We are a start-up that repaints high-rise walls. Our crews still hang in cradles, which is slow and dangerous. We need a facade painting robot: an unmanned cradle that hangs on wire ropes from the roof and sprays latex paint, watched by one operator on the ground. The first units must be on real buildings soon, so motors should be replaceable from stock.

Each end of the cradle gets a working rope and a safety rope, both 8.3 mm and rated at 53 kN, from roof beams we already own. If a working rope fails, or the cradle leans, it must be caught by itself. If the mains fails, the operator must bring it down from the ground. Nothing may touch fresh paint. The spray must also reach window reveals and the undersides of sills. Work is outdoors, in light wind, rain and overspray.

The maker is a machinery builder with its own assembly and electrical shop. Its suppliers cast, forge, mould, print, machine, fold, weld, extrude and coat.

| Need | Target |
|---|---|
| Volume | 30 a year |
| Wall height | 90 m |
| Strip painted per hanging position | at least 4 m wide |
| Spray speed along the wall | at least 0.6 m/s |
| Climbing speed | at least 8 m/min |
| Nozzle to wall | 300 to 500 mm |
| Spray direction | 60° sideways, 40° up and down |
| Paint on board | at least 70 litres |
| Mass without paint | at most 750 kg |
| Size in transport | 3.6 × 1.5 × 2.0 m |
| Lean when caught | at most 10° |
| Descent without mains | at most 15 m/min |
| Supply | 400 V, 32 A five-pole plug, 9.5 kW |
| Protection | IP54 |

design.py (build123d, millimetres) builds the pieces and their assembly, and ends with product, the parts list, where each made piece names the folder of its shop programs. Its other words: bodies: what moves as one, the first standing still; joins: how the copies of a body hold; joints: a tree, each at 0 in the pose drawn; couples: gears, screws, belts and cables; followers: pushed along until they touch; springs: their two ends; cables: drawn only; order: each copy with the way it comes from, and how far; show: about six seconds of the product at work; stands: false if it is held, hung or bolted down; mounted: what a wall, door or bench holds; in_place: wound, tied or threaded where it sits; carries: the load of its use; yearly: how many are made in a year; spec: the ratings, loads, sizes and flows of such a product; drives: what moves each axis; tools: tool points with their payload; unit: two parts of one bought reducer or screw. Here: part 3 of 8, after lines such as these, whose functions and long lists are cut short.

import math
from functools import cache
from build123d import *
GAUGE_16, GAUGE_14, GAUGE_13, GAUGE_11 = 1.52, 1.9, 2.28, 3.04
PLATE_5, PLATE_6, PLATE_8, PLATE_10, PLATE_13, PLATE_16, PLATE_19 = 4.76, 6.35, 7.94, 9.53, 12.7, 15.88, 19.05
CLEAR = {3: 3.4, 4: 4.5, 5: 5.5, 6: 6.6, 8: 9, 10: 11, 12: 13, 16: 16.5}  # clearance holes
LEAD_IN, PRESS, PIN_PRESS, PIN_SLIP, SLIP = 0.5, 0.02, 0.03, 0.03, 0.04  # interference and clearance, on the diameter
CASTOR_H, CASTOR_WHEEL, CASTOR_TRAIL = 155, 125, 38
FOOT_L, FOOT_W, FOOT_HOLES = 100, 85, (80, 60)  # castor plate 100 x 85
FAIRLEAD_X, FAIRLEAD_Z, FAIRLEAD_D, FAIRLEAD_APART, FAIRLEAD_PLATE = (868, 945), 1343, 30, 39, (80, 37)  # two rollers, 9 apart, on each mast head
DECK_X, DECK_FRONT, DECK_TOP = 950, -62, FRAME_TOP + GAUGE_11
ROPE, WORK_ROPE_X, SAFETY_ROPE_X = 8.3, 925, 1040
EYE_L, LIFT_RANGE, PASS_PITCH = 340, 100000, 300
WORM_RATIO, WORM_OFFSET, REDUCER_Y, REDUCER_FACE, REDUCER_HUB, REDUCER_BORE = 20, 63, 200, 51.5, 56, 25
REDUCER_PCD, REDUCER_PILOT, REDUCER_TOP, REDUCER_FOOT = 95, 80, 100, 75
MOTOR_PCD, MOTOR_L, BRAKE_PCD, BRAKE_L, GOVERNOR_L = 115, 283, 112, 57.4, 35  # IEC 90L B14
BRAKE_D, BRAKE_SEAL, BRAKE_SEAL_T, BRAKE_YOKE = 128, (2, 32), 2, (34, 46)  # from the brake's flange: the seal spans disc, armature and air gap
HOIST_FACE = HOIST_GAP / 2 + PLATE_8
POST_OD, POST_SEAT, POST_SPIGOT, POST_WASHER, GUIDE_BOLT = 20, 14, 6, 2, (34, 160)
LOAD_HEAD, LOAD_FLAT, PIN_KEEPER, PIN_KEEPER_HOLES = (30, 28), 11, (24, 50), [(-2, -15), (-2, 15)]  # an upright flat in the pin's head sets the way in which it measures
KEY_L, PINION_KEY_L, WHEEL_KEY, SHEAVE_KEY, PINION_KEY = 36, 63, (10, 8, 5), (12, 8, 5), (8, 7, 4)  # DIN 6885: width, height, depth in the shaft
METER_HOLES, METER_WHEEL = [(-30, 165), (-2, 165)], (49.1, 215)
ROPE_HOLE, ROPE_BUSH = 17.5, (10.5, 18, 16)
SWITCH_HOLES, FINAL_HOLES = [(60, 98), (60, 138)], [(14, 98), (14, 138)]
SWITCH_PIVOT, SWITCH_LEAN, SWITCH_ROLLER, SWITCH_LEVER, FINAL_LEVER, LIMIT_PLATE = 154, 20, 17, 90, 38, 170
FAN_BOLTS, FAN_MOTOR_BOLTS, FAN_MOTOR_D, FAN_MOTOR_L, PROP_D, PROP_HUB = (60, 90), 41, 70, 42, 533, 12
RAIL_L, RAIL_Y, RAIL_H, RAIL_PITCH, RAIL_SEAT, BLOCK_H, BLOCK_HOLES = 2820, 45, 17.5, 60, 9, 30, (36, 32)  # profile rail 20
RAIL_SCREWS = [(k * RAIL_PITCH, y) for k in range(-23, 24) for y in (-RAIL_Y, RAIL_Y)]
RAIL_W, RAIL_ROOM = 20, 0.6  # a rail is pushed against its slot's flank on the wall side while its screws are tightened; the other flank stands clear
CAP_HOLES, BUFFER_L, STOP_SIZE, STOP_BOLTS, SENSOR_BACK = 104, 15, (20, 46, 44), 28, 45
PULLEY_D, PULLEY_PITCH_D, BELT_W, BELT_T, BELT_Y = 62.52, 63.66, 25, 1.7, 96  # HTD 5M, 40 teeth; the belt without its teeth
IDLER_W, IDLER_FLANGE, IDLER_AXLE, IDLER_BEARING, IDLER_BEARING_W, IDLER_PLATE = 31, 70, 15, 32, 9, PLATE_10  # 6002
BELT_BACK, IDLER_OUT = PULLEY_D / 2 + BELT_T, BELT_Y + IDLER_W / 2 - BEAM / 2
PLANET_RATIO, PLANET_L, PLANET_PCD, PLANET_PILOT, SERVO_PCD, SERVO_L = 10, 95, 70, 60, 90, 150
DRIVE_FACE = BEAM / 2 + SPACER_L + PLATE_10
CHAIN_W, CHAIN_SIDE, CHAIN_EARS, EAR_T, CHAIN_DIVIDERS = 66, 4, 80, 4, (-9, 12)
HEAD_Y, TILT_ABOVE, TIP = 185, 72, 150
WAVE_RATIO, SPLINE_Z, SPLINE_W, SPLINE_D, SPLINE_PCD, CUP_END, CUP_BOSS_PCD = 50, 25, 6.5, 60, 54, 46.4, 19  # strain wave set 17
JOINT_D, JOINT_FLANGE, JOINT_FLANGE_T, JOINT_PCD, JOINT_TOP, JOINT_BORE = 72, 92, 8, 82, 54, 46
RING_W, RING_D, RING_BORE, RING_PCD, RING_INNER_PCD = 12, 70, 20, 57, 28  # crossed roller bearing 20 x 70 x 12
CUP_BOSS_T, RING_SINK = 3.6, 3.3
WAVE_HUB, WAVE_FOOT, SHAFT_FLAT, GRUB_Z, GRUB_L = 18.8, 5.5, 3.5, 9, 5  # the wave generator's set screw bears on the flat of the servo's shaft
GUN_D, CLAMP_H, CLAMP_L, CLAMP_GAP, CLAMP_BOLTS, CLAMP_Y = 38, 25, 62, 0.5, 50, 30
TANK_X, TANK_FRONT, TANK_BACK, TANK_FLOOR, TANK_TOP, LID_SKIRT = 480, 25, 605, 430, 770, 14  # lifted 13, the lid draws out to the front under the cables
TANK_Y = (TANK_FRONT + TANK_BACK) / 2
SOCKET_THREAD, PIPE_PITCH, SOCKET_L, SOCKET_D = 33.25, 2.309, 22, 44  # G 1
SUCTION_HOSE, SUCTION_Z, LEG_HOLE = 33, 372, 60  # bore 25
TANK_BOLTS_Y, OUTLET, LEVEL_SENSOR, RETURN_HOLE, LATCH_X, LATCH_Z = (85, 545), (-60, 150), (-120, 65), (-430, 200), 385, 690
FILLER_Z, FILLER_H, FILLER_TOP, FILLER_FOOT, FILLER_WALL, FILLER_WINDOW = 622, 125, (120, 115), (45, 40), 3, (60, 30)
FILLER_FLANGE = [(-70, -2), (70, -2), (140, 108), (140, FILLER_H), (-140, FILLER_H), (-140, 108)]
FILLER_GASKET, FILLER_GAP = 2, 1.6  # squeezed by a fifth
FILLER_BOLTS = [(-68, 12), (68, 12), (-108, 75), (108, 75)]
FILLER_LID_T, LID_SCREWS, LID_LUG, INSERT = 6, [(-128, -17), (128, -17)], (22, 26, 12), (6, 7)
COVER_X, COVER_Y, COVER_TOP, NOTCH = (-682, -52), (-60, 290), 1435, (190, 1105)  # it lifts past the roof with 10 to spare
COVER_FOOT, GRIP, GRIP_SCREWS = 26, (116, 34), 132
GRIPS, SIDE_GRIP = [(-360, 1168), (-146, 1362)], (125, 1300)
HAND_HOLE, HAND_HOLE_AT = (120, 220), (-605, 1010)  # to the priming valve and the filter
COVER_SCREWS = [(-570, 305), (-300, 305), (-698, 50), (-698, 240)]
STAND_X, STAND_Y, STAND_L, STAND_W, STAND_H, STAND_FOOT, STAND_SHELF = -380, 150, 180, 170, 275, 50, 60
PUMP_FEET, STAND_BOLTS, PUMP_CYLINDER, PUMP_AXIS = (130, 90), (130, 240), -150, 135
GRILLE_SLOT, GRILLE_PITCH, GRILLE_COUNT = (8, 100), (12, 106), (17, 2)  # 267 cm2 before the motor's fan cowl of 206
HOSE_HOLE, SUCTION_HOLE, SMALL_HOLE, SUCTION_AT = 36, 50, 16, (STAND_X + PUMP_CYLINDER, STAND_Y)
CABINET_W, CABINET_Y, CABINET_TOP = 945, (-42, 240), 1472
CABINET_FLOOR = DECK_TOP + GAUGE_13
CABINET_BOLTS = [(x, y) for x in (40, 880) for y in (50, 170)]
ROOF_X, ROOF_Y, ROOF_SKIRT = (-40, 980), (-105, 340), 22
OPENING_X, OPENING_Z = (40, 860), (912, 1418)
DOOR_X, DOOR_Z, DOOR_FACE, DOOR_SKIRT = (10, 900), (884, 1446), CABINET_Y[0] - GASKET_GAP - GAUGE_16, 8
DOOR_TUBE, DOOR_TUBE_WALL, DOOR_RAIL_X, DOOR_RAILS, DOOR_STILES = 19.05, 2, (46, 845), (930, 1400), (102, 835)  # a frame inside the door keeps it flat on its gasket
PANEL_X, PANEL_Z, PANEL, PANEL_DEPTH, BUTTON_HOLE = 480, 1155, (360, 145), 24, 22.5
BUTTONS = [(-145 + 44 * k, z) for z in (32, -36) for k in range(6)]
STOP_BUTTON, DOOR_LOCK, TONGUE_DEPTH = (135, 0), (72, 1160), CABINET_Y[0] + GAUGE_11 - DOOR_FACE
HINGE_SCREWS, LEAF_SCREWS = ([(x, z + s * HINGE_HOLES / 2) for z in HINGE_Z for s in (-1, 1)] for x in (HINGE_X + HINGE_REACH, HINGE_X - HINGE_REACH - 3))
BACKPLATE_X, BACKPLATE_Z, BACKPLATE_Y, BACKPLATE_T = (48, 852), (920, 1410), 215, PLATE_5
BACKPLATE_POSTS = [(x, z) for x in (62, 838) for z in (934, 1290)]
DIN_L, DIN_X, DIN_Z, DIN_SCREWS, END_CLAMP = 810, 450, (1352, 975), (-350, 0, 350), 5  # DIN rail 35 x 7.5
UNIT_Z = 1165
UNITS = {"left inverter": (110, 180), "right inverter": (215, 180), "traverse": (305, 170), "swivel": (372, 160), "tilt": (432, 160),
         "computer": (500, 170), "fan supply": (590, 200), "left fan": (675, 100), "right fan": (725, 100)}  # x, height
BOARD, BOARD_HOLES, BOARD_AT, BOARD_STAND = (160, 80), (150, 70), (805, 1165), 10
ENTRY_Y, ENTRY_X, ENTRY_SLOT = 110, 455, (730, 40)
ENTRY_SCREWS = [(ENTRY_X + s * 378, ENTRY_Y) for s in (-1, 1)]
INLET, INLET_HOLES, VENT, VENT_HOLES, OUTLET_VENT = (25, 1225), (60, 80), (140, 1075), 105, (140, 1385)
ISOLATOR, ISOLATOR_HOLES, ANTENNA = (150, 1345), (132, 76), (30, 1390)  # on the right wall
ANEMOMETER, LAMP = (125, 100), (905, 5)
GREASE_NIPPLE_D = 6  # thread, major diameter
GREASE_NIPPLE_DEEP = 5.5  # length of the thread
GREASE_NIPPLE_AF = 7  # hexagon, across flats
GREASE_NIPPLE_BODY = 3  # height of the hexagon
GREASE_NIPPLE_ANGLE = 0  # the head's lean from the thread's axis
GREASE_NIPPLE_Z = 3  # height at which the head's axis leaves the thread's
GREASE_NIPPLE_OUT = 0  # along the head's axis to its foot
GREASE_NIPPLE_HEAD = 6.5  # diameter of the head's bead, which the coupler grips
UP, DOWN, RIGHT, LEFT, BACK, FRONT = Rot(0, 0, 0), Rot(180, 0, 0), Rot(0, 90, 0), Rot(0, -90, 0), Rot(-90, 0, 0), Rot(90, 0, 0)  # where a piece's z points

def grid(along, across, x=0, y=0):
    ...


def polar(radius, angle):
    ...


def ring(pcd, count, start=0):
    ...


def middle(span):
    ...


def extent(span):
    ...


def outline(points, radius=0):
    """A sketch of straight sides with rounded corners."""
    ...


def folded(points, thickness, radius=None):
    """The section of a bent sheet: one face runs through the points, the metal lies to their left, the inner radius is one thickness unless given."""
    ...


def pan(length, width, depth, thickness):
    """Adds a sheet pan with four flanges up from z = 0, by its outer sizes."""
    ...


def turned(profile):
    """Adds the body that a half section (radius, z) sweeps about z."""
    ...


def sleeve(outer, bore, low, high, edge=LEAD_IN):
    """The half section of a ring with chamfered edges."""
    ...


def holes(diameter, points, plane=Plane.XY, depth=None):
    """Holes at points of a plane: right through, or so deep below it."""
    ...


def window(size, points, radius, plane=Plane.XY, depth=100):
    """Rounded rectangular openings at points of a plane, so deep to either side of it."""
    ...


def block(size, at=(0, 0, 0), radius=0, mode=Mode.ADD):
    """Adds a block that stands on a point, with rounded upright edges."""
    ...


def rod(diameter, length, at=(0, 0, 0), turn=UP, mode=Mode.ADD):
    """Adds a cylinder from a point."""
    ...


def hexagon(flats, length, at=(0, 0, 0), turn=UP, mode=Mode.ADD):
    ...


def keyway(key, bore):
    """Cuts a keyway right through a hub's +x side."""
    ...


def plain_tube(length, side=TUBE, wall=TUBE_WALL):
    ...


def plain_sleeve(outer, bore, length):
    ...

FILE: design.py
def make_tank_lid():
    with BuildPart() as lid:
        pan(2 * TANK_X + 14, TANK_BACK - TANK_FRONT + 10, LID_SKIRT, GAUGE_16)
        for diameter, (x, y) in ((18.5, LEVEL_SENSOR), (SMALL_HOLE, RETURN_HOLE)):
            holes(diameter, [(x, TANK_Y - y)])
    return lid.part


def make_tank_socket():  # G 1
    with BuildPart() as socket:
        turned([(SOCKET_THREAD / 2, 0), (SOCKET_D / 2 - LEAD_IN, 0), (SOCKET_D / 2, LEAD_IN), (SOCKET_D / 2, SOCKET_L), (SOCKET_THREAD / 2, SOCKET_L)])
    return socket.part


def half_oval(size, z, inset=0):
    with BuildSketch(Plane.XY.offset(z), mode=Mode.PRIVATE) as oval:
        Ellipse(size[0] - inset, size[1] - inset)
    return oval.sketch.face()


def make_filler():
    with BuildPart() as filler:
        belly = [middle(pair) + 5 for pair in zip(FILLER_FOOT, FILLER_TOP)]
        loft([half_oval(FILLER_FOOT, 0), half_oval(belly, FILLER_H / 2), half_oval(FILLER_TOP, FILLER_H)])
        loft([half_oval(size, z, FILLER_WALL + 1) for size, z in ((FILLER_FOOT, FILLER_WALL), (belly, FILLER_H / 2), (FILLER_TOP, FILLER_H + 1))], mode=Mode.SUBTRACT)
        split(bisect_by=Plane.XZ.offset(1), keep=Keep.TOP)
        extrude(Plane.XZ * outline(FILLER_FLANGE, 6), FILLER_WALL + 1)
        for x, y in LID_SCREWS:  # lugs
            block(LID_LUG, (x - math.copysign(2, x), y + 2, FILLER_H - LID_LUG[2]), 3)
        holes(INSERT[0], LID_SCREWS, Plane.XY.offset(FILLER_H), INSERT[1] + 2)
        window(FILLER_WINDOW, [(0, FILLER_WALL + FILLER_WINDOW[1] / 2)], 6, Plane.XZ, FILLER_WALL + 2)
        holes(CLEAR[5], FILLER_BOLTS, Plane.XZ.offset(FILLER_WALL + 2), 10)
    return filler.part


def make_filler_gasket():
    with BuildPart() as gasket:
        extrude(outline(FILLER_FLANGE, 6), FILLER_GASKET)
        window(FILLER_WINDOW, [(0, FILLER_WALL + FILLER_WINDOW[1] / 2)], 6)
        holes(CLEAR[5], FILLER_BOLTS)
    return gasket.part


def make_filler_lid():
    with BuildPart() as lid:
        extrude(half_oval(FILLER_TOP, 0, -8), FILLER_LID_T)
        split(bisect_by=Plane.XZ, keep=Keep.TOP)
        for x, y in LID_SCREWS:  # ears for two thumb screws
            rod(LID_LUG[0], FILLER_LID_T, (x, y, 0))
        holes(CLEAR[5], LID_SCREWS)
        with BuildSketch():  # a rim that drops into the mouth
            Ellipse(FILLER_TOP[0] - 9, FILLER_TOP[1] - 9)
            Ellipse(FILLER_TOP[0] - 12, FILLER_TOP[1] - 12, mode=Mode.SUBTRACT)
            with Locations((0, FILLER_TOP[1] - FILLER_WALL - 1.4)):
                Rectangle(4 * FILLER_TOP[0], 2 * FILLER_TOP[1], mode=Mode.SUBTRACT)
        extrude(amount=-5)
        block((60, 8, 16), (0, -70, 0), 3)
    return lid.part


# ---- Pump stand and cover
def make_pump_leg():
    w, top = STAND_W / 2, STAND_H - PLATE_5
    with BuildPart() as leg:
        extrude(Plane.YZ * folded([(w - STAND_SHELF, top), (w - PLATE_5, top), (w - PLATE_5, 0), (w + STAND_FOOT, 0)], PLATE_5), STAND_L / 2, both=True)
        holes(CLEAR[8], [p for p in grid(*PUMP_FEET) + grid(*STAND_BOLTS) if p[1] > 0])
        window((STAND_L - 70, STAND_H - 120), [(0, STAND_H / 2)], 20, Plane.XZ)
    return leg.part


def grip_opening(points, plane):
    window(GRIP, points, 5, plane, 10)
    holes(3.4, [(u + s * GRIP_SCREWS / 2, v) for u, v in points for s in (-1, 1)], plane.offset(5), 10)


def make_cover_hood():
    front, back = COVER_Y
    with BuildPart() as hood:
        extrude(Plane.YZ.offset(COVER_X[0]) * folded([(back, COVER_TOP), (front, COVER_TOP), (front, DECK_TOP)], GAUGE_16), extent(COVER_X))
        window((2 * NOTCH[0], 2 * (NOTCH[1] - DECK_TOP)), [(COVER_X[1], DECK_TOP)], 4, Plane.XZ.offset(-front), 10)
        grip_opening(GRIPS, Plane.XZ.offset(-front))
    return hood.part


def make_cover_back():
    back = COVER_Y[1]
    with BuildPart() as panel:
        extrude(Plane.YZ.offset(COVER_X[0]) * folded([(back + COVER_FOOT, DECK_TOP + GAUGE_16), (back, DECK_TOP + GAUGE_16), (back, COVER_TOP - GAUGE_16)], GAUGE_16), extent(COVER_X))
        holes(CLEAR[6], COVER_SCREWS[:2])
        window((120, 8), [(x, z) for x in (-300, -150) for z in range(1200, 1361, 20)], 3, Plane.XZ.offset(-back), 10)  # air for the motor
        window(HAND_HOLE, [HAND_HOLE_AT], 20, Plane.XZ.offset(-back), 10)
    return panel.part


def make_cover_side():
    x = COVER_X[0]
    with BuildPart() as side:
        extrude(Plane.XZ.offset(-COVER_Y[1]) * folded([(x - COVER_FOOT - 2, DECK_TOP), (x, DECK_TOP), (x, COVER_TOP)], GAUGE_16), extent(COVER_Y))
        grip_opening([SIDE_GRIP], Plane.YZ.offset(x))
        holes(CLEAR[6], COVER_SCREWS[2:])
    return side.part


def make_cover_end():
    with BuildPart() as end:
        block((COVER_TOP - NOTCH[1], extent(COVER_Y), GAUGE_16), radius=3)
        with BuildSketch():  # the pump's motor draws its air here, from the gap beside the cabinet
            with Locations((middle((NOTCH[1], COVER_TOP)) - DECK_TOP - STAND_H - PUMP_AXIS, STAND_Y - middle(COVER_Y))), GridLocations(*GRILLE_PITCH, *GRILLE_COUNT):
                RectangleRounded(*GRILLE_SLOT, 3)
        extrude(amount=GAUGE_16, mode=Mode.SUBTRACT)
    return end.part


# ---- Cabinet
def make_cabinet_shell():
    front, back, side = CABINET_Y[0] + GAUGE_11, CABINET_Y[1], Plane.YZ.offset(CABINET_W + 5)
    with BuildPart() as shell:
        extrude(Plane.XY.offset(CABINET_FLOOR) * folded([(CABINET_W, front), (CABINET_W, back), (0, back), (0, front)], GAUGE_16), CABINET_TOP - CABINET_FLOOR)
        holes(50, [INLET], side, 10)
        holes(42, [ISOLATOR], side, 10)
        holes(CLEAR[16], [ANTENNA], side, 10)
        holes(CLEAR[5], grid(*INLET_HOLES[::-1], *INLET) + grid(*ISOLATOR_HOLES[::-1], *ISOLATOR), side, 10)
        for wall, (y, z) in ((side, VENT), (Plane.YZ.offset(5), OUTLET_VENT)):  # air comes in low on the right and leaves high on the left
            window((90, 8), [(y, z + k * 11) for k in range(-4, 5)], 3, wall, 10)
            holes(CLEAR[4], grid(VENT_HOLES, VENT_HOLES, y, z), wall, 10)
    return shell.part


def make_cabinet_floor():
    with BuildPart() as floor:
        block((CABINET_W, extent(CABINET_Y), GAUGE_13), (CABINET_W / 2, middle(CABINET_Y), 0), 1)
        holes(CLEAR[8], CABINET_BOLTS)
        window(ENTRY_SLOT, [(ENTRY_X, ENTRY_Y)], 5)
        holes(CLEAR[4], ENTRY_SCREWS)
    return floor.part


def make_cabinet_front():
    with BuildPart() as front:
        block((CABINET_W, CABINET_TOP - CABINET_FLOOR, GAUGE_11), (CABINET_W / 2, middle((CABINET_FLOOR, CABINET_TOP)), 0), 1)
        window((extent(OPENING_X), extent(OPENING_Z)), [(middle(OPENING_X), middle(OPENING_Z))], 6)
        holes(CLEAR[5], HINGE_SCREWS)
    return front.part


def make_roof():
    with BuildPart() as roof:
        pan(extent(ROOF_X), extent(ROOF_Y), ROOF_SKIRT, GAUGE_16)
        holes(CLEAR[16], [(x - middle(ROOF_X), middle(ROOF_Y) - y) for x, y in (ANEMOMETER, LAMP)])
    return roof.part


def on_door(x, z):
    """The door is built face down, its flanges up."""
    return x - middle(DOOR_X), middle(DOOR_Z) - z


def make_door():
    with BuildPart() as door:
        pan(extent(DOOR_X), extent(DOOR_Z), DOOR_SKIRT, GAUGE_16)
        window((PANEL[0] - 8, PANEL[1] - 8), [on_door(PANEL_X, PANEL_Z)], 3)
        holes(CLEAR[5], [on_door(*p) for p in LEAF_SCREWS])
        holes(CLEAR[16], [on_door(*DOOR_LOCK)])
    return door.part


def make_door_rail():
    return plain_tube(extent(DOOR_RAIL_X), DOOR_TUBE, DOOR_TUBE_WALL)


def make_door_stile():
    return plain_tube(extent(DOOR_RAILS) - DOOR_TUBE, DOOR_TUBE, DOOR_TUBE_WALL)


def make_button_panel():
    with BuildPart() as panel:
        half = PANEL[1] / 2
        extrude(Plane.YZ * folded([(-half, PANEL_DEPTH), (-half, 0), (half, 0), (half, PANEL_DEPTH)], GAUGE_16), PANEL[0] / 2 - GAUGE_16, both=True)
        holes(BUTTON_HOLE, BUTTONS + [STOP_BUTTON])
    return panel.part


def make_panel_end():
    with BuildPart() as end:
        block((PANEL_DEPTH, PANEL[1], GAUGE_16))
    return end.part


def make_backplate_post():
    with BuildPart() as post:
        turned(sleeve(19.05, 6, 0, CABINET_Y[1] - GAUGE_16 - BACKPLATE_Y - BACKPLATE_T))
    return post.part


def unit_screws():
    return [(x, UNIT_Z + s * (high / 2 + 7)) for x, high in UNITS.values() for s in (-1, 1)]


def din_screws():
    return [(DIN_X + x, z) for z in DIN_Z for x in DIN_SCREWS]


def board_screws():
    return grid(BOARD_HOLES[1], BOARD_HOLES[0], *BOARD_AT)


def make_backplate():
    with BuildPart() as plate:
        block((extent(BACKPLATE_X), extent(BACKPLATE_Z), BACKPLATE_T), (middle(BACKPLATE_X), middle(BACKPLATE_Z), 0), 5)
        holes(CLEAR[6], BACKPLATE_POSTS)
        holes(4, unit_screws() + din_screws())
        holes(3, board_screws())
    return plate.part


def make_sensor_board():  # its tilt sensor, amplifiers, processor and sockets are left off the solid
    with BuildPart() as board:
        block((*BOARD, 1.6))
        holes(3.2, grid(*BOARD_HOLES))
    return board.part


# ---- Standard parts
KEY_SIZE = {3: 2.5, 4: 3, 5: 4, 6: 5, 8: 6, 10: 8, 12: 10}
CAP_HEAD = {3: 5.5, 4: 7, 5: 8.5, 6: 10, 8: 13, 10: 16, 12: 18}
FLATS = {4: 7, 5: 8, 6: 10, 8: 13, 10: 16, 12: 18, 16: 24}
HEX_HEAD = {6: 4, 8: 5.3, 10: 6.4, 12: 7.5}
NUT_H = {4: (3.2, 5), 5: (4.7, 6.2), 6: (5.2, 7), 8: (6.8, 9.2), 10: (8.4, 11.4), 12: (10.8, 14.4), 16: (14.8, 19.6)}
BUTTON_HEAD = {4: (7.6, 2.2), 5: (9.5, 2.75), 6: (10.5, 3.3)}


def shank(d, length):
    return [(0, -length), (0.4 * d, -length), (d / 2, 0.1 * d - length), (d / 2, 0)]


@cache
def cap_screw(d, length):
    with BuildPart() as screw:
        turned(shank(d, length) + [(CAP_HEAD[d] / 2, 0), (CAP_HEAD[d] / 2, d), (0, d)])
        hexagon(KEY_SIZE[d], d, (0, 0, 0.45 * d), mode=Mode.SUBTRACT)
    return screw.part


@cache
def button_screw(d, length):
    across, high = BUTTON_HEAD[d]
    with BuildPart() as screw:
        turned(shank(d, length) + [(across / 2, 0), (across / 2, 0.3 * high), (0.26 * across, high), (0, high)])
        hexagon(KEY_SIZE[d - 1], d, (0, 0, 0.35 * high), mode=Mode.SUBTRACT)
    return screw.part


@cache
def hex_bolt(d, length):
    with BuildPart() as bolt:
        turned(shank(d, length) + [(0, 0)])
        hexagon(FLATS[d], HEX_HEAD[d])
    return bolt.part


@cache
def lock_nut(d):
    with BuildPart() as nut:
        hexagon(FLATS[d], NUT_H[d][0])
        rod(0.88 * FLATS[d], NUT_H[d][1])
        holes(d, [(0, 0)])
    return nut.part


@cache
def plain_nut(d):
    with BuildPart() as nut:
        hexagon(FLATS[d], NUT_H[d][0])
        holes(d, [(0, 0)])
    return nut.part


def make_flange_nut():
    with BuildPart() as nut:
        hexagon(FLATS[6], 7)
        rod(18.5, 2)
        holes(6, [(0, 0)])
    return nut.part


@cache
def set_screw(d, length):
    with BuildPart() as screw:
        turned(shank(d, length) + [(0, 0)])
        hexagon(d / 2, d, (0, 0, -d / 2), mode=Mode.SUBTRACT)
    return screw.part


def tapping_screw():
    with BuildPart() as screw:
        turned([(0, -9.5), (0.4, -9.5), (2.1, -6.2), (2.1, 0), (4, 0), (4, 2), (2.6, 3.4), (0, 3.4)])
        for size in ((4, 0.9, 3), (0.9, 4, 3)):
            block(size, (0, 0, 1.4), mode=Mode.SUBTRACT)
    return screw.part


def make_thumb_screw():
    with BuildPart() as screw:
        turned(shank(5, 12) + [(5, 0), (5, 7.5), (10, 7.5), (10, 11.5), (0, 11.5)])
    return screw.part


def make_insert():
    with BuildPart() as insert:
        rod(*INSERT, turn=DOWN)
        holes(5, [(0, 0)])
    return insert.part


def make_post_washer():
    with BuildPart() as washer:
        rod(POST_OD, POST_WASHER)
        holes(10.5, [(0, 0)])
    return washer.part


def make_grease_nipple_nipple():
    lean = math.radians(GREASE_NIPPLE_ANGLE)
    along = (math.sin(lean), 0, math.cos(lean))
    with BuildPart() as nipple:
        Cylinder(GREASE_NIPPLE_D / 2, GREASE_NIPPLE_DEEP, align=(Align.CENTER, Align.CENTER, Align.MAX))
        chamfer(nipple.edges().group_by(Axis.Z)[0], 0.6)
        with BuildSketch():
            RegularPolygon(GREASE_NIPPLE_AF / 2, 6, major_radius=False, rotation=30)  # a flat faces +x
        extrude(amount=GREASE_NIPPLE_BODY)
        with BuildSketch(Plane(origin=(0, 0, GREASE_NIPPLE_Z), x_dir=(along[2], 0, -along[0]), z_dir=(0, -1, 0))):  # half the head
            f = GREASE_NIPPLE_OUT
            Polygon((0, 0), (3, 0), (3, f), (2.45, f + 1.4), (2.45, f + 2.8), (GREASE_NIPPLE_HEAD / 2, f + 3.8), (GREASE_NIPPLE_HEAD / 2, f + 4.9), (1.6, f + 7.5), (0, f + 7.5), align=None)
        revolve(axis=Axis((0, 0, GREASE_NIPPLE_Z), along))
        with Locations(Plane(origin=(0, 0, GREASE_NIPPLE_Z), x_dir=(along[2], 0, -along[0]), z_dir=along).offset(GREASE_NIPPLE_OUT + 7.5)):
            Cylinder(1, 1, mode=Mode.SUBTRACT)
            with Locations((0, 0, -0.9)):
                Sphere(0.9)  # the ball that closes it
        with Locations((0, 0, -GREASE_NIPPLE_DEEP)):
            Cylinder(1.25, GREASE_NIPPLE_DEEP + GREASE_NIPPLE_Z, align=(Align.CENTER, Align.CENTER, Align.MIN), mode=Mode.SUBTRACT)
    return nipple.part


@cache
def dowel(d, length):
    with BuildPart() as pin:
        turned([(0, 0), (0.4 * d, 0), (d / 2, 0.1 * d), (d / 2, length - 0.1 * d), (0.4 * d, length), (0, length)])
    return pin.part


@cache
def panel_nut(d, flats):
    with BuildPart() as nut:
        hexagon(flats, 5)
        holes(d, [(0, 0)])
    return nut.part


@cache
def parallel_key(key, length):
    """Lies on its seat's floor at x = 0, along z."""
    with BuildPart() as piece:
        with BuildSketch(Plane.YZ):
            SlotOverall(length - 0.2, key[0], rotation=90)
        extrude(amount=key[1])
    return piece.part


@cache
def bearing_ring(bore, outer, width, ring):
    """A ball bearing's "inner" or "outer" ring, or the "whole" of it."""
    split_at = bore + 0.32 * (outer - bore)
    with BuildPart() as piece:
        turned(sleeve(split_at if ring == "inner" else outer, split_at + 0.1 if ring == "outer" else bore, 0, width, 0.3))
    return piece.part


# ---- Bought: castors and ropes
def make_castor_plate():
    with BuildPart() as plate:
        block((FOOT_L, FOOT_W, 3), (0, 0, -3), 7.5)
        holes(CLEAR[8], grid(*FOOT_HOLES))
        turned([(0, -3), (29, -3), (23, -8), (6, -8), (6, -17.2), (9, -17.2), (6, -20), (0, -20)])  # upper race and king pin
    return plate.part


def make_castor_fork():
    axle = (-CASTOR_TRAIL, CASTOR_WHEEL / 2 - CASTOR_H)
    with BuildPart() as fork:
        extrude(Plane.YZ * folded([(25, -CASTOR_H), (25, -14), (-25, -14), (-25, -CASTOR_H)], 3), 100, both=True)
        extrude(Plane.XZ * outline([(32, -8), (32, -26), (axle[0] + 10, axle[1] - 14), (axle[0] - 14, axle[1] - 12), (-68, -22), (-36, -8)], 5), 50, both=True, mode=Mode.INTERSECT)
        turned([(0, -14), (32, -14), (29, -8.2), (0, -8.2)])  # lower race
        holes(12.2, [(0, 0)])
        rod(10, 64, (axle[0], -32, axle[1]), BACK)
        for side, turn in ((1, BACK), (-1, FRONT)):
            hexagon(16, 6.5, (axle[0], side * 25, axle[1]), turn)
        extrude(Plane.XZ * outline([(-56, -19), (-88, -24), (-123, -36), (-122, -39), (-87, -27), (-56, -25)]), 22.5, both=True)  # brake pedal
    return fork.part


def make_castor_wheel():
    r = CASTOR_WHEEL / 2
    half = [(5.1, 21.8), (11, 21.8), (11, 7), (41, 7), (41, 17), (48, 17), (48, 18.5), (r - 5, 18.5), (r - 1.5, 16.5), (r, 12)]
    with BuildPart() as wheel:
        turned(half + [(x, -z) for x, z in half[::-1]])
    return wheel.part


def make_rope_eye():
    """A rope's upper end: thimble eye, pressed ferrule and the first length of rope."""
    with BuildPart() as eye:  # it is one with the rope below
        with Locations(Pos(0, 0, -22) * RIGHT):
            Torus(22, 6)
        rod(18, 60, (0, 0, -104))
        rod(ROPE, EYE_L - 100, (0, 0, -EYE_L))
    return eye.part


def make_limit_block():
    with BuildPart() as piece:
        turned([(ROPE / 2, 0), (LIMIT_PLATE / 2, 0), (LIMIT_PLATE / 2, 5), (16, 5), (16, 36), (ROPE / 2, 36)])
    return piece.part


def lever_switch(screws, length, out):
    """A limit switch behind its bracket. Its roller lever stands so far out from the housing, and swings inboard."""
    (x, low), (_, high) = screws
    pivot = Vector(x, SWITCH_PIVOT)
    tip = pivot + Vector(*polar(length, 90 + SWITCH_LEAN))
    with BuildPart() as switch:
        extrude(outline([(x - 14, low - 12), (x + 14, low - 12), (x + 14, high + 10), (x + 10, high + 28), (x - 10, high + 28), (x - 14, high + 10)], 3), -22)
        rod(12, out + 3, (pivot.X, pivot.Y, 0))
        with BuildSketch(Plane.XY.offset(out)):
            SlotCenterPoint((pivot + tip) / 2, tip, 8)
        extrude(amount=3)
        rod(SWITCH_ROLLER, 7, (tip.X, tip.Y, out + 3))
        holes(CLEAR[4], screws)
    return switch.part


def make_limit_switch():
    return lever_switch(SWITCH_HOLES, SWITCH_LEVER, 12)


def make_final_switch():
    return lever_switch(FINAL_HOLES, FINAL_LEVER, 0.5)


def make_fairlead_axle():
    length = extent(FAIRLEAD_X)
    with BuildPart() as axle:
        turned([(0, 0), (6, 0), (6, 1.3), (5, 1.3), (5, length - 1.3), (6, length - 1.3), (6, length), (0, length)])
        for face in (Plane(DOWN), Plane.XY.offset(length)):
            holes(6, [(0, 0)], face, 14)
    return axle.part


def make_fairlead_roller():
    with BuildPart() as roller:
        turned(sleeve(FAIRLEAD_D, 10.1, 1.5, extent(FAIRLEAD_X) - 1.5))
    return roller.part


def make_rope_bush():  # both mouths are rounded
    bore, outer, length = ROPE_BUSH
    with BuildPart() as bush:
        turned([(bore / 2, -length), (outer / 2 - LEAD_IN, -length), (outer / 2, LEAD_IN - length), (outer / 2, 0), (outer / 2 + 2, 0), (outer / 2 + 2, 4), (bore / 2, 4)])
        fillet([e for e in edges().filter_by(GeomType.CIRCLE) if e.radius < bore / 2 + 0.1], 2)
    return bush.part


# ---- Bought: hoist drive, with z up and the worm inboard
def make_reducer_case():
    with BuildPart() as case:
        extrude(Plane.XZ * outline([(-92, -66), (72, -66), (72, 72), (-92, 72)], 12), 30, both=True)
        rod(110, 2 * REDUCER_FACE, (0, -REDUCER_FACE, 0), BACK)
        rod(REDUCER_PILOT, 2 * REDUCER_FACE + 6, (0, -REDUCER_FACE - 3, 0), BACK)
        rod(58, REDUCER_TOP + REDUCER_FOOT, (-WORM_OFFSET, 0, -REDUCER_FOOT))
        rod(140, 10, (-WORM_OFFSET, 0, REDUCER_TOP - 10))
        rod(130, 10, (-WORM_OFFSET, 0, -REDUCER_FOOT))
        rod(104, 40, (0, -20, 0), BACK, Mode.SUBTRACT)  # oil bath
        rod(38, 100, (-WORM_OFFSET, 0, -50), mode=Mode.SUBTRACT)
        holes(45.1, [(0, 0)], Plane.XZ)
        holes(20.1, [(-WORM_OFFSET, 0)])
        top = Plane((-WORM_OFFSET, 0, REDUCER_TOP))
        holes(36.1, [(0, 0)], top, 60)
        holes(95.04, [(0, 0)], top, 3.5)
        holes(CLEAR[8], ring(MOTOR_PCD, 4, 45), top, 10)
        holes(6, ring(BRAKE_PCD, 3), Plane(Pos(-WORM_OFFSET, 0, -REDUCER_FOOT) * DOWN), 10)
        for turn in (FRONT, BACK):
            holes(8, ring(REDUCER_PCD, 4), Plane(turn).offset(REDUCER_FACE), 15)
    return case.part


def make_reducer_worm():
    thread = [(r, z + k * 10) for k in range(-3, 3) for r, z in ((11, 0), (15, 2), (15, 5), (11, 7))]
    with BuildPart() as worm:
        turned([(0, -130 - GOVERNOR_L), (10, -130 - GOVERNOR_L), (10, -49.8), (14, -49.8), (14, -42), (11, -42), *thread, (11, 40), (18.8, 40), (18.8, 49.8), (18, 49.8), (18, 96), (12, 96), (12, 49), (0, 49)])
        block((15.3, 8, 47), (7.65, 0, 49), mode=Mode.SUBTRACT)
        block((6, 6, 22 + GOVERNOR_L), (9.5, 0, -104 - GOVERNOR_L))  # key for the governor and the brake
    return worm.part


def make_reducer_wheel():
    half = [(REDUCER_BORE / 2, REDUCER_HUB), (22.5, REDUCER_HUB), (22.5, 19.8), (28, 19.8), (28, 14), (47.5, 14)]
    with BuildPart() as wheel:
        turned(half + [(r, -z) for r, z in half[::-1]])
        keyway(PINION_KEY, REDUCER_BORE)
    return wheel.part


def make_hoist_motor():
    with BuildPart() as motor:
        with BuildSketch(Plane.XY.offset(47)):
            Circle(77)
            with PolarLocations(78, 24):
                Rectangle(17, 3)
        extrude(amount=166)
        turned([(0, -3), (47.5, -3), (47.5, 0), (70, 0), (70, 26), (83, 26), (83, 47), (0, 47)])
        turned([(0, 213), (87, 213), (87, MOTOR_L - 9), (78, MOTOR_L), (64, MOTOR_L), (64, MOTOR_L - 3), (0, MOTOR_L - 3)])  # fan cowl
        block((64, 98, 98), (-102, 0, 58), 6)  # terminal box
        rod(24.1, 263, (0, 0, -3), mode=Mode.SUBTRACT)
        rod(82, 140.4, (0, 0, 59.8), mode=Mode.SUBTRACT)
        rod(150, 36, (0, 0, 228), mode=Mode.SUBTRACT)
        holes(8, ring(MOTOR_PCD, 4, 45), Plane(DOWN), 14)
    return motor.part


def make_hoist_rotor():
    with BuildPart() as rotor:
        turned([(0, -50), (11, -50), (12, -49), (12, 60), (40.5, 60), (40.5, 200), (12, 200), (12, 258), (0, 258)])
        block((8, 8, 40), (11, 0, -45))
        with Locations((0, 0, 246)), PolarLocations(38, 7):
            Box(60, 3, 26)
    return rotor.part


def make_governor_drum():
    with BuildPart() as drum:
        turned([(17.5, 0), (64, 0), (64, GOVERNOR_L), (17.5, GOVERNOR_L), (17.5, GOVERNOR_L - 4), (48, GOVERNOR_L - 4), (48, 4), (17.5, 4)])
        holes(6.4, ring(BRAKE_PCD, 3))
    return drum.part


def make_governor_hub():
    with BuildPart() as hub:
        turned([(10, 4.2), (20, 4.2), (20, 8), (47, 8), (47, GOVERNOR_L - 8), (20, GOVERNOR_L - 8), (20, GOVERNOR_L - 4.2), (10, GOVERNOR_L - 4.2)])  # hub and sprung shoes
        keyway((6, 6, 3.5), 20)
    return hub.part


def make_brake_body():
    r = BRAKE_D / 2
    with BuildPart() as body:
        turned([(17.5, 0), (r, 0), (r, 9), (17.5, 9)])
        turned([(17.5, 18), (r, 18), (r, 25), (r - 1, 25.2), (r, 25.4), (r, BRAKE_L - 1), (r - 1, BRAKE_L), (17.5, BRAKE_L)])  # armature plate and coil
        for x, y in ring(BRAKE_PCD, 3):
            rod(10, 18, (x, y, 0))
        with BuildSketch(Plane.XY.offset(BRAKE_YOKE[0])):  # hand release: a yoke, and a lever that springs back
            Circle(r + 4)
            Circle(r - 1, mode=Mode.SUBTRACT)
            split(bisect_by=Plane.YZ)
        extrude(amount=extent(BRAKE_YOKE))
        rod(8, 80, (r + 2, 0, middle(BRAKE_YOKE)), RIGHT)
        rod(20, 20, (140, 0, middle(BRAKE_YOKE)), RIGHT)
        holes(6.4, ring(BRAKE_PCD, 3))
        holes(4, ring(64, 2, 90), Plane.XY.offset(BRAKE_L), 9)
    return body.part


def make_brake_seal():  # a rubber sleeve, stretched over the flange and the coil
    return plain_sleeve(BRAKE_D + 2 * BRAKE_SEAL_T, BRAKE_D, extent(BRAKE_SEAL))


def make_brake_disc():
    with BuildPart() as disc:
        turned([(10, 9.1), (50, 9.1), (50, 17.9), (17, 17.9), (17, 29), (10, 29)])
        keyway((6, 6, 3.5), 20)
    return disc.part


def make_hoist_encoder():
    with BuildPart() as encoder:
        block((16, 76, 3), radius=7)
        rod(50, 22)
        holes(CLEAR[4], ring(64, 2, 90))
    return encoder.part


def make_load_pin():
    across, high = LOAD_HEAD
    with BuildPart() as pin:
        turned(shank(16, 2 * HOIST_FACE + 20) + [(across / 2, 0), (across / 2, high), (0, high)])
        block((across, across, 5), (-LOAD_FLAT - across / 2, 0, 0), mode=Mode.SUBTRACT)  # slot for the keeper
    return pin.part

def make_rope_meter():
    x, z = METER_WHEEL
    with BuildPart() as meter:
        extrude(outline([(-40, 155), (8, 155), (x + 22, z - 14), (x + 14, z + 24), (x - 22, z + 20), (-40, 178)], 6), 4)
        rod(38, 24, (x, z, 4))
        rod(8, HOIST_FACE, (x, z, -HOIST_FACE))
        rod(63.7, 12, (x, z, -HOIST_FACE - 6))
        holes(CLEAR[5], METER_HOLES)
    return meter.part


# ---- Bought: fans
def make_fan_stator():
    with BuildPart() as stator:
        turned([(4.05, 0), (34, 0), (34, 8), (12, 8), (12, 14), (31, 14), (31, 31), (12, 31), (12, 35.8), (4.05, 35.8)])
        holes(12, [(0, 0)], Plane(DOWN), 3)
        holes(4, grid(FAN_MOTOR_BOLTS, FAN_MOTOR_BOLTS), Plane(DOWN), 8)
    return stator.part


def make_fan_bell():
    r = FAN_MOTOR_D / 2
    with BuildPart() as bell:
        turned([(0, 1), (5.5, 1), (5.5, 2.8), (4, 2.8), (4, 36), (r - 3.5, 36), (r - 3.5, 10), (r, 10), (r, FAN_MOTOR_L - 5), (r - 10, FAN_MOTOR_L), (4, FAN_MOTOR_L), (4, FAN_MOTOR_L + 6), (0, FAN_MOTOR_L + 6)])
        holes(3, ring(22, 4), Plane.XY.offset(FAN_MOTOR_L), 5.8)
    return bell.part


def make_propeller():
    stations = [(16, 22, 8, 8), (60, 40, 5, 24), (110, 50, 4, 18), (180, 42, 3, 12), (240, 28, 2.2, 9), (PROP_D / 2, 10, 1.5, 8)]  # radius, chord, thickness, angle
    with BuildPart() as propeller:
        for turn in (0, 180):
            for r, chord, thick, angle in stations:
                with BuildSketch(Plane(Rot(0, 0, turn) * Pos(r, 0, PROP_HUB / 2 + min(r / 20 - 0.8, 4)) * Plane.YZ.location)):
                    Ellipse(chord / 2, thick / 2, rotation=angle)
            loft()
        rod(44, PROP_HUB)
        holes(8.05, [(0, 0)])
        holes(CLEAR[3], ring(22, 4))
    return propeller.part


# ---- Bought: traverse
def rail_section(play):
    w, n, h = RAIL_W / 2 + play, 7.3 + play, RAIL_H
    side = [(w, -play), (w, 0.45 * h), (n, 0.58 * h), (n, 0.68 * h), (w, 0.8 * h), (w, 0.95 * h + play), (w - 0.9, h + play)]
    return Plane.YZ * outline(side + [(-y, z) for y, z in side[::-1]])


@cache
def make_rail():
    screws = [(x, 0) for x, y in RAIL_SCREWS if y > 0]
    with BuildPart() as rail:
        extrude(rail_section(0), RAIL_L / 2, both=True)
        holes(6, screws)
        holes(9.5, screws, Plane.XY.offset(RAIL_H), RAIL_H - RAIL_SEAT)
    return rail.part


@cache
def make_rail_block():
    with BuildPart() as piece:
        block((50.5, 44, BLOCK_H - 4.6), (0, 0, 4.6))
        block((77.5, 42.6, BLOCK_H - 5.9), (0, 0, 4.6))  # end caps with wipers
        extrude(rail_section(0.1), 50, both=True, mode=Mode.SUBTRACT)
        holes(5, grid(*BLOCK_HOLES), Plane.XY.offset(BLOCK_H), 6.5)
    return piece.part


def belt(pulley_x):
    with BuildPart() as piece:  # an open length whose ends meet in its jaw; that joint and the teeth are left off
        with BuildSketch(Plane.XZ):
            SlotCenterToCenter(2 * pulley_x, 2 * BELT_BACK)
            SlotCenterToCenter(2 * pulley_x, PULLEY_D, mode=Mode.SUBTRACT)
        extrude(amount=BELT_W / 2, both=True)
    return piece.part


def make_drive_pulley():
    with BuildPart() as pulley:
        with BuildSketch():
            Circle(PULLEY_D / 2)
            with PolarLocations(PULLEY_D / 2 - 0.6, 40):
                Circle(1.55, mode=Mode.SUBTRACT)
        extrude(amount=13.5, both=True)
        for z in (-15, 13.5):
            rod(IDLER_FLANGE, 1.5, (0, 0, z))
        rod(40, 7, (0, 0, 15))
        holes(20, [(0, 0)])
        keyway((6, 6, 3.5), 20)
        rod(5, 25, (0, 0, 18.4), BACK, Mode.SUBTRACT)
    return pulley.part


def make_planet_case():
    with BuildPart() as case:
        rod(80, PLANET_L, (0, 0, -PLANET_L))
        block((80, 80, 25), (0, 0, -PLANET_L), 6)
        rod(PLANET_PILOT, 3)
        holes(25.1, [(0, 0)])
        rod(66, 34, (0, 0, -56), mode=Mode.SUBTRACT)
        back = Plane(Pos(0, 0, -PLANET_L) * DOWN)
        holes(34.1, [(0, 0)], back, 40)
        holes(70.04, [(0, 0)], back, 3.5)
        holes(5, ring(SERVO_PCD, 4, 45), back, 12)
        holes(6, ring(PLANET_PCD, 4, 45), Plane.XY, 12)
    return case.part


def make_planet_carrier():
    shoulder = DRIVE_FACE - BELT_Y - 22
    with BuildPart() as carrier:
        turned([(0, -32), (31, -32), (31, -22.2), (12.5, -22.2), (12.5, shoulder), (10, shoulder), (10, shoulder + 35), (9, shoulder + 36), (0, shoulder + 36)])
        for x, y in ring(36.6, 3):
            rod(28.5, 20, (x, y, -52))
        block((6, 6, 28), (9.5, 0, shoulder + 4))
    return carrier.part


def make_planet_sun():
    with BuildPart() as sun:
        turned([(0, -34), (3.6, -34), (3.6, -52.2), (19, -52.2), (19, -55.8), (17, -55.8), (17, 4 - PLANET_L), (9.5, 4 - PLANET_L), (9.5, 36 - PLANET_L), (0, 36 - PLANET_L)])
    return sun.part


def servo_case(flange, length, pilot, pcd, size, shaft):
    """A braked servo with absolute encoder: flange on z = 0, shaft up, plug on +x."""
    t, body = size + 2, 0.62 * length
    with BuildPart() as case:
        block((flange, flange, body), (0, 0, -body), flange / 14)
        block((flange - 2, flange - 2, length - body), (0, 0, -length), flange / 5)  # brake and encoder
        rod(pilot, 2.5)
        block((8, flange / 2.5, 16), (flange / 2 + 2, 0, 6 - length), 2)
        holes(CAP_HEAD[size] + 2.5, ring(pcd, 4, 45), Plane.XY.offset(-t), length)
        holes(CLEAR[size], ring(pcd, 4, 45))
        holes(shaft + 0.1, [(0, 0)], Plane.XY.offset(3), length - 12)
        holes(0.5 * flange + 1, [(0, 0)], Plane.XY.offset(-14), body - 20)
    return case.part


def servo_rotor(flange, length, shaft, out):
    body, r = 0.62 * length, shaft / 2
    with BuildPart() as rotor:
        turned([(0, 17 - length), (r, 17 - length), (r, 6.2 - body), (flange / 4, 6.2 - body), (flange / 4, -14.2), (r, -14.2), (r, out - 0.5), (r - 0.5, out), (0, out)])
    return rotor.part


@cache
def make_buffer():
    with BuildPart() as buffer:
        turned(shank(6, 12) + [(8, 0), (8, 5), (6, BUFFER_L), (0, BUFFER_L)])
    return buffer.part


@cache
def make_travel_switch():
    with BuildPart() as switch:
        block((12, 18, 14))
        block((18, 18, 27), (15, 0, 0), 2)
        holes(CLEAR[3], [(0, -5), (0, 5)])
    return switch.part


def chain_links(pins, high, bow):
    """The side plates, rungs and dividers of a chain's links from pin to pin."""
    pins, h = [Vector(*p) for p in pins], high / 2
    inward = [Vector(0, -p.Y / bow) if p.X < 0.1 else -p / bow for p in pins]
    links = list(zip(pins, inward, pins[1:], inward[1:]))
    on_link = lambda link, along, side: (link[0] + link[1] * side) * (1 - along) + (link[2] + link[3] * side) * along
    sides = [[on_link(link, along, s * side) for link in links for along, side in ((0, h - 5), (0.1, h), (0.9, h))] + [on_link(links[-1], 1, s * (h - 5))] for s in (-1, 1)]
    cheek = Face(Wire.make_polygon(sides[0] + sides[1][::-1]), [Wire([Edge.make_circle(high / 6, Plane(p))]) for p in pins[1:-1]])
    rungs = [Face(Wire.make_polygon([on_link(link, along, s * side) for along, side in ((0.3, h), (0.7, h), (0.7, h - 3), (0.3, h - 3))])) for link in links for s in (-1, 1)]
    walls = [Face(Wire.make_polygon([on_link(link, along, s * (h - 3)) for along, s in ((0.4, -1), (0.6, -1), (0.6, 1), (0.4, 1))])) for link in links]
    across = lambda face, y, width: Solid.extrude(Pos(0, y, 0) * FRONT * face, (0, width, 0))
    return ([across(cheek, y, CHAIN_SIDE) for y in (-CHAIN_W / 2, CHAIN_W / 2 - CHAIN_SIDE)] + [across(rung, CHAIN_SIDE - CHAIN_W / 2, CHAIN_W - 2 * CHAIN_SIDE) for rung in rungs]
            + [across(wall, y - 1, 2) for wall in walls for y in CHAIN_DIVIDERS])


def cable_chain(high, bow, bow_links, below, above, fixed):
    """A cable chain about its bow's centre: its fixed end, which lies in the tray, or the moving one."""
    pitch, h = 2 * bow * math.sin(math.pi / 2 / bow_links), high / 2
    arc = [polar(bow, 180 * k / bow_links - 90) for k in range(bow_links + 1)]
    run = [(-k * pitch, -bow) for k in range(below, -1, -1)] if fixed else [(-k * pitch, bow) for k in range(above + 1)]
    x, z = (run[0][0] + 15, -bow - h) if fixed else (run[-1][0] + 15, bow - h)
    with BuildPart() as chain:
        add(chain_links(arc, high, bow))
        split(bisect_by=Plane.XY.offset(h - bow + 1), keep=Keep.BOTTOM if fixed else Keep.TOP)
        block((24, CHAIN_EARS + 14, EAR_T), (x, 0, z), 3)
        holes(CLEAR[5], [(x, s * CHAIN_EARS / 2) for s in (-1, 1)], Plane.XY.offset(z + EAR_T), EAR_T)
        end_x, level = run[0] if fixed else run[-1]
        for bar in (-11, 6):  # strain relief
            block((6, CHAIN_W - 2, 5), (end_x + 3, 0, level + bar))
        add(chain_links(run, high, bow), clean=False)
    return Part([chain.solids().sort_by(SortBy.VOLUME)[-1]])


# ---- Bought: head, in a joint's coordinates
def make_circular_spline():
    with BuildPart() as spline:
        turned(sleeve(SPLINE_D, 43.3, SPLINE_Z - SPLINE_W, SPLINE_Z))
        holes(3.5, ring(SPLINE_PCD, 12))
    return spline.part


@cache
def make_flexspline():
    low = SPLINE_Z - SPLINE_W
    with BuildPart() as cup:
        turned([(5.5, CUP_END), (13.6, CUP_END), (13.6, CUP_END - 0.3), (19.4, CUP_END - 0.3), (21.2, CUP_END - 2), (21.2, SPLINE_Z + 0.5), (21.45, SPLINE_Z), (21.45, low), (20.65, low),
                (20.65, CUP_END - 2.3), (19.1, CUP_END - 0.8), (13.6, CUP_END - 0.8), (13.6, CUP_END - CUP_BOSS_T), (5.5, CUP_END - CUP_BOSS_T)])
        holes(3.5, ring(CUP_BOSS_PCD, 6))
    return cup.part


@cache
def make_wave_generator():
    low = SPLINE_Z - SPLINE_W
    with BuildPart() as plug:
        turned([(4, WAVE_FOOT), (WAVE_HUB / 2, WAVE_FOOT), (WAVE_HUB / 2, low + 0.3), (16.5, low + 0.3), (16.5, low + 2), (18.9, low + 2), (18.9, low + 0.3), (20.55, low + 0.3), (20.55, SPLINE_Z), (4, SPLINE_Z)])
        rod(3, WAVE_HUB, (0, 0, GRUB_Z), BACK, Mode.SUBTRACT)
    return plug.part


@cache
def make_ring_outer():
    with BuildPart() as piece:
        turned(sleeve(RING_D, 44.1, JOINT_TOP, JOINT_TOP + RING_W))
        holes(CLEAR[3], ring(RING_PCD, 6, 30))
        holes(6.5, ring(RING_PCD, 6, 30), Plane.XY.offset(JOINT_TOP + RING_W), RING_SINK)
    return piece.part


@cache
def make_ring_inner():
    with BuildPart() as piece:
        turned(sleeve(44, RING_BORE, JOINT_TOP, JOINT_TOP + RING_W))
        holes(CLEAR[3], ring(RING_INNER_PCD, 6, 30))
    return piece.part


def make_spray_gun():
    """Sprays along +y; air and paint come in at +x. The tip guard's thread is 7/8-14."""
    r = GUN_D / 2
    with BuildPart() as gun:
        revolve(outline([(0, -75), (8, -75), (8, -56), (r - 2, -56), (r, -54), (r, 48), (13, 52), (13, 84), (8, 84), (8, 92), (13, 92), (13, 128), (5, 130), (0, 130)]), Axis.Y)
        hexagon(27, 12, (0, 94, 0), BACK)
        hexagon(17, 26, (0, 68, 0), RIGHT)  # paint union, 1/4 NPSM
        rod(11, 30, (0, -47, 0), RIGHT)  # air fitting
        rod(10, 44, (0, 118, -18))  # reversible tip
        block((8, 26, 8), (0, 118, 24), 3)
        for side in (-1, 1):  # the guard's horns
            extrude(outline([(side * 8, 122), (side * 13, 120), (side * 27, TIP), (side * 21, TIP)]), 9, both=True)
        rod(3, 68, (0, 62, 0), BACK, Mode.SUBTRACT)
        rod(5, 27, (0, 68, 0), RIGHT, Mode.SUBTRACT)
    return gun.part


def head_sensor(width, length, high, lenses):
    with BuildPart() as sensor:
        block((width, length, high), radius=2)
        for z, diameter, out in lenses:
            rod(diameter, out, (0, length / 2, z), BACK)
        holes(3, [(0, -12), (0, 12)], Plane(DOWN), 7)
    return sensor.part


def eared_box(size, cap):
    with BuildPart() as box:
        block((84, 14, 3), radius=4)
        block(size, radius=4)
        block((cap[0], size[1] - 4, cap[1]), (0, 0, size[2]), 3)
        holes(CLEAR[4], [(-36, 0), (36, 0)])
    return box.part


# ---- Bought: paint system
def make_tank_valve():
    axis = SUCTION_Z - TANK_FLOOR + SOCKET_L
    with BuildPart() as valve:
        rod(SOCKET_THREAD, 18)
        hexagon(41, 10, turn=DOWN)
        rod(50, 52, (0, 0, -10), DOWN)
        rod(44, 90, (0, 0, axis), LEFT)  # strainer
        rod(SUCTION_HOSE, 130, (0, 0, axis), LEFT)
        rod(12, 38, (0, 0, -24), FRONT)
        block((120, 3, 20), (50, -39, -34))  # lever
        rod(26, 18 + 14 - axis, (0, 0, axis - 14), mode=Mode.SUBTRACT)
        rod(25, 130, (0, 0, axis), LEFT, Mode.SUBTRACT)
    return valve.part


def make_tank_latch():
    reach = TANK_TOP + GAUGE_16 - LATCH_Z
    with BuildPart() as latch:
        block((30, 3, 56), (0, -1.5, -28))
        extrude(Plane.YZ * outline([(-3, 22), (-14, 20), (-17, -42), (-13, -42), (-3, -10)], 1), 11, both=True)  # lever
        extrude(Plane.YZ * outline([(-10, 10), (-7, 10), (-7, reach), (8, reach), (8, reach + 3), (-10, reach + 3)]), 5, both=True)  # hook
    return latch.part


def panel_part(thread, length, head):
    """A part that goes through a panel from z = 0 down, with its head above."""
    turned(shank(thread, length) + head)


def make_level_sensor():
    with BuildPart() as sensor:
        panel_part(18, 12, [(13, 0), (13, 5), (9, 5), (9, 14), (0, 14)])
    return sensor.part


def make_pump():
    with BuildPart() as pump:
        extrude(Plane.YZ * outline([(-75, 20), (75, 20), (85, 150), (50, 235), (-50, 235), (-85, 150)], 14), 85, both=True)  # gear and crank case
        rod(150, 170, (85, 0, PUMP_AXIS), RIGHT)
        with Locations(*[Pos(170, y, PUMP_AXIS + z) * Rot(a, 0, 0) for a in range(0, 360, 20) for y, z in [polar(76, a)]]):
            Box(150, 12, 3)
        rod(162, 60, (255, 0, PUMP_AXIS), RIGHT)
        block((105, 96, 170), (PUMP_CYLINDER + 15, 0, 40), 14)  # connecting rod's housing
        with Locations((PUMP_CYLINDER, 0, 0)):
            Cylinder(27, 380, align=Align.CENTER)  # fluid section
        hexagon(50, 30, (PUMP_CYLINDER, 0, -190))
        hexagon(19, 50, (PUMP_CYLINDER, 0, -40), LEFT)
        for x, y in grid(*PUMP_FEET):  # rubber mounts
            rod(30, 22, (x, y, 0))
        holes(8, grid(*PUMP_FEET), Plane(DOWN), 14)
    return pump.part
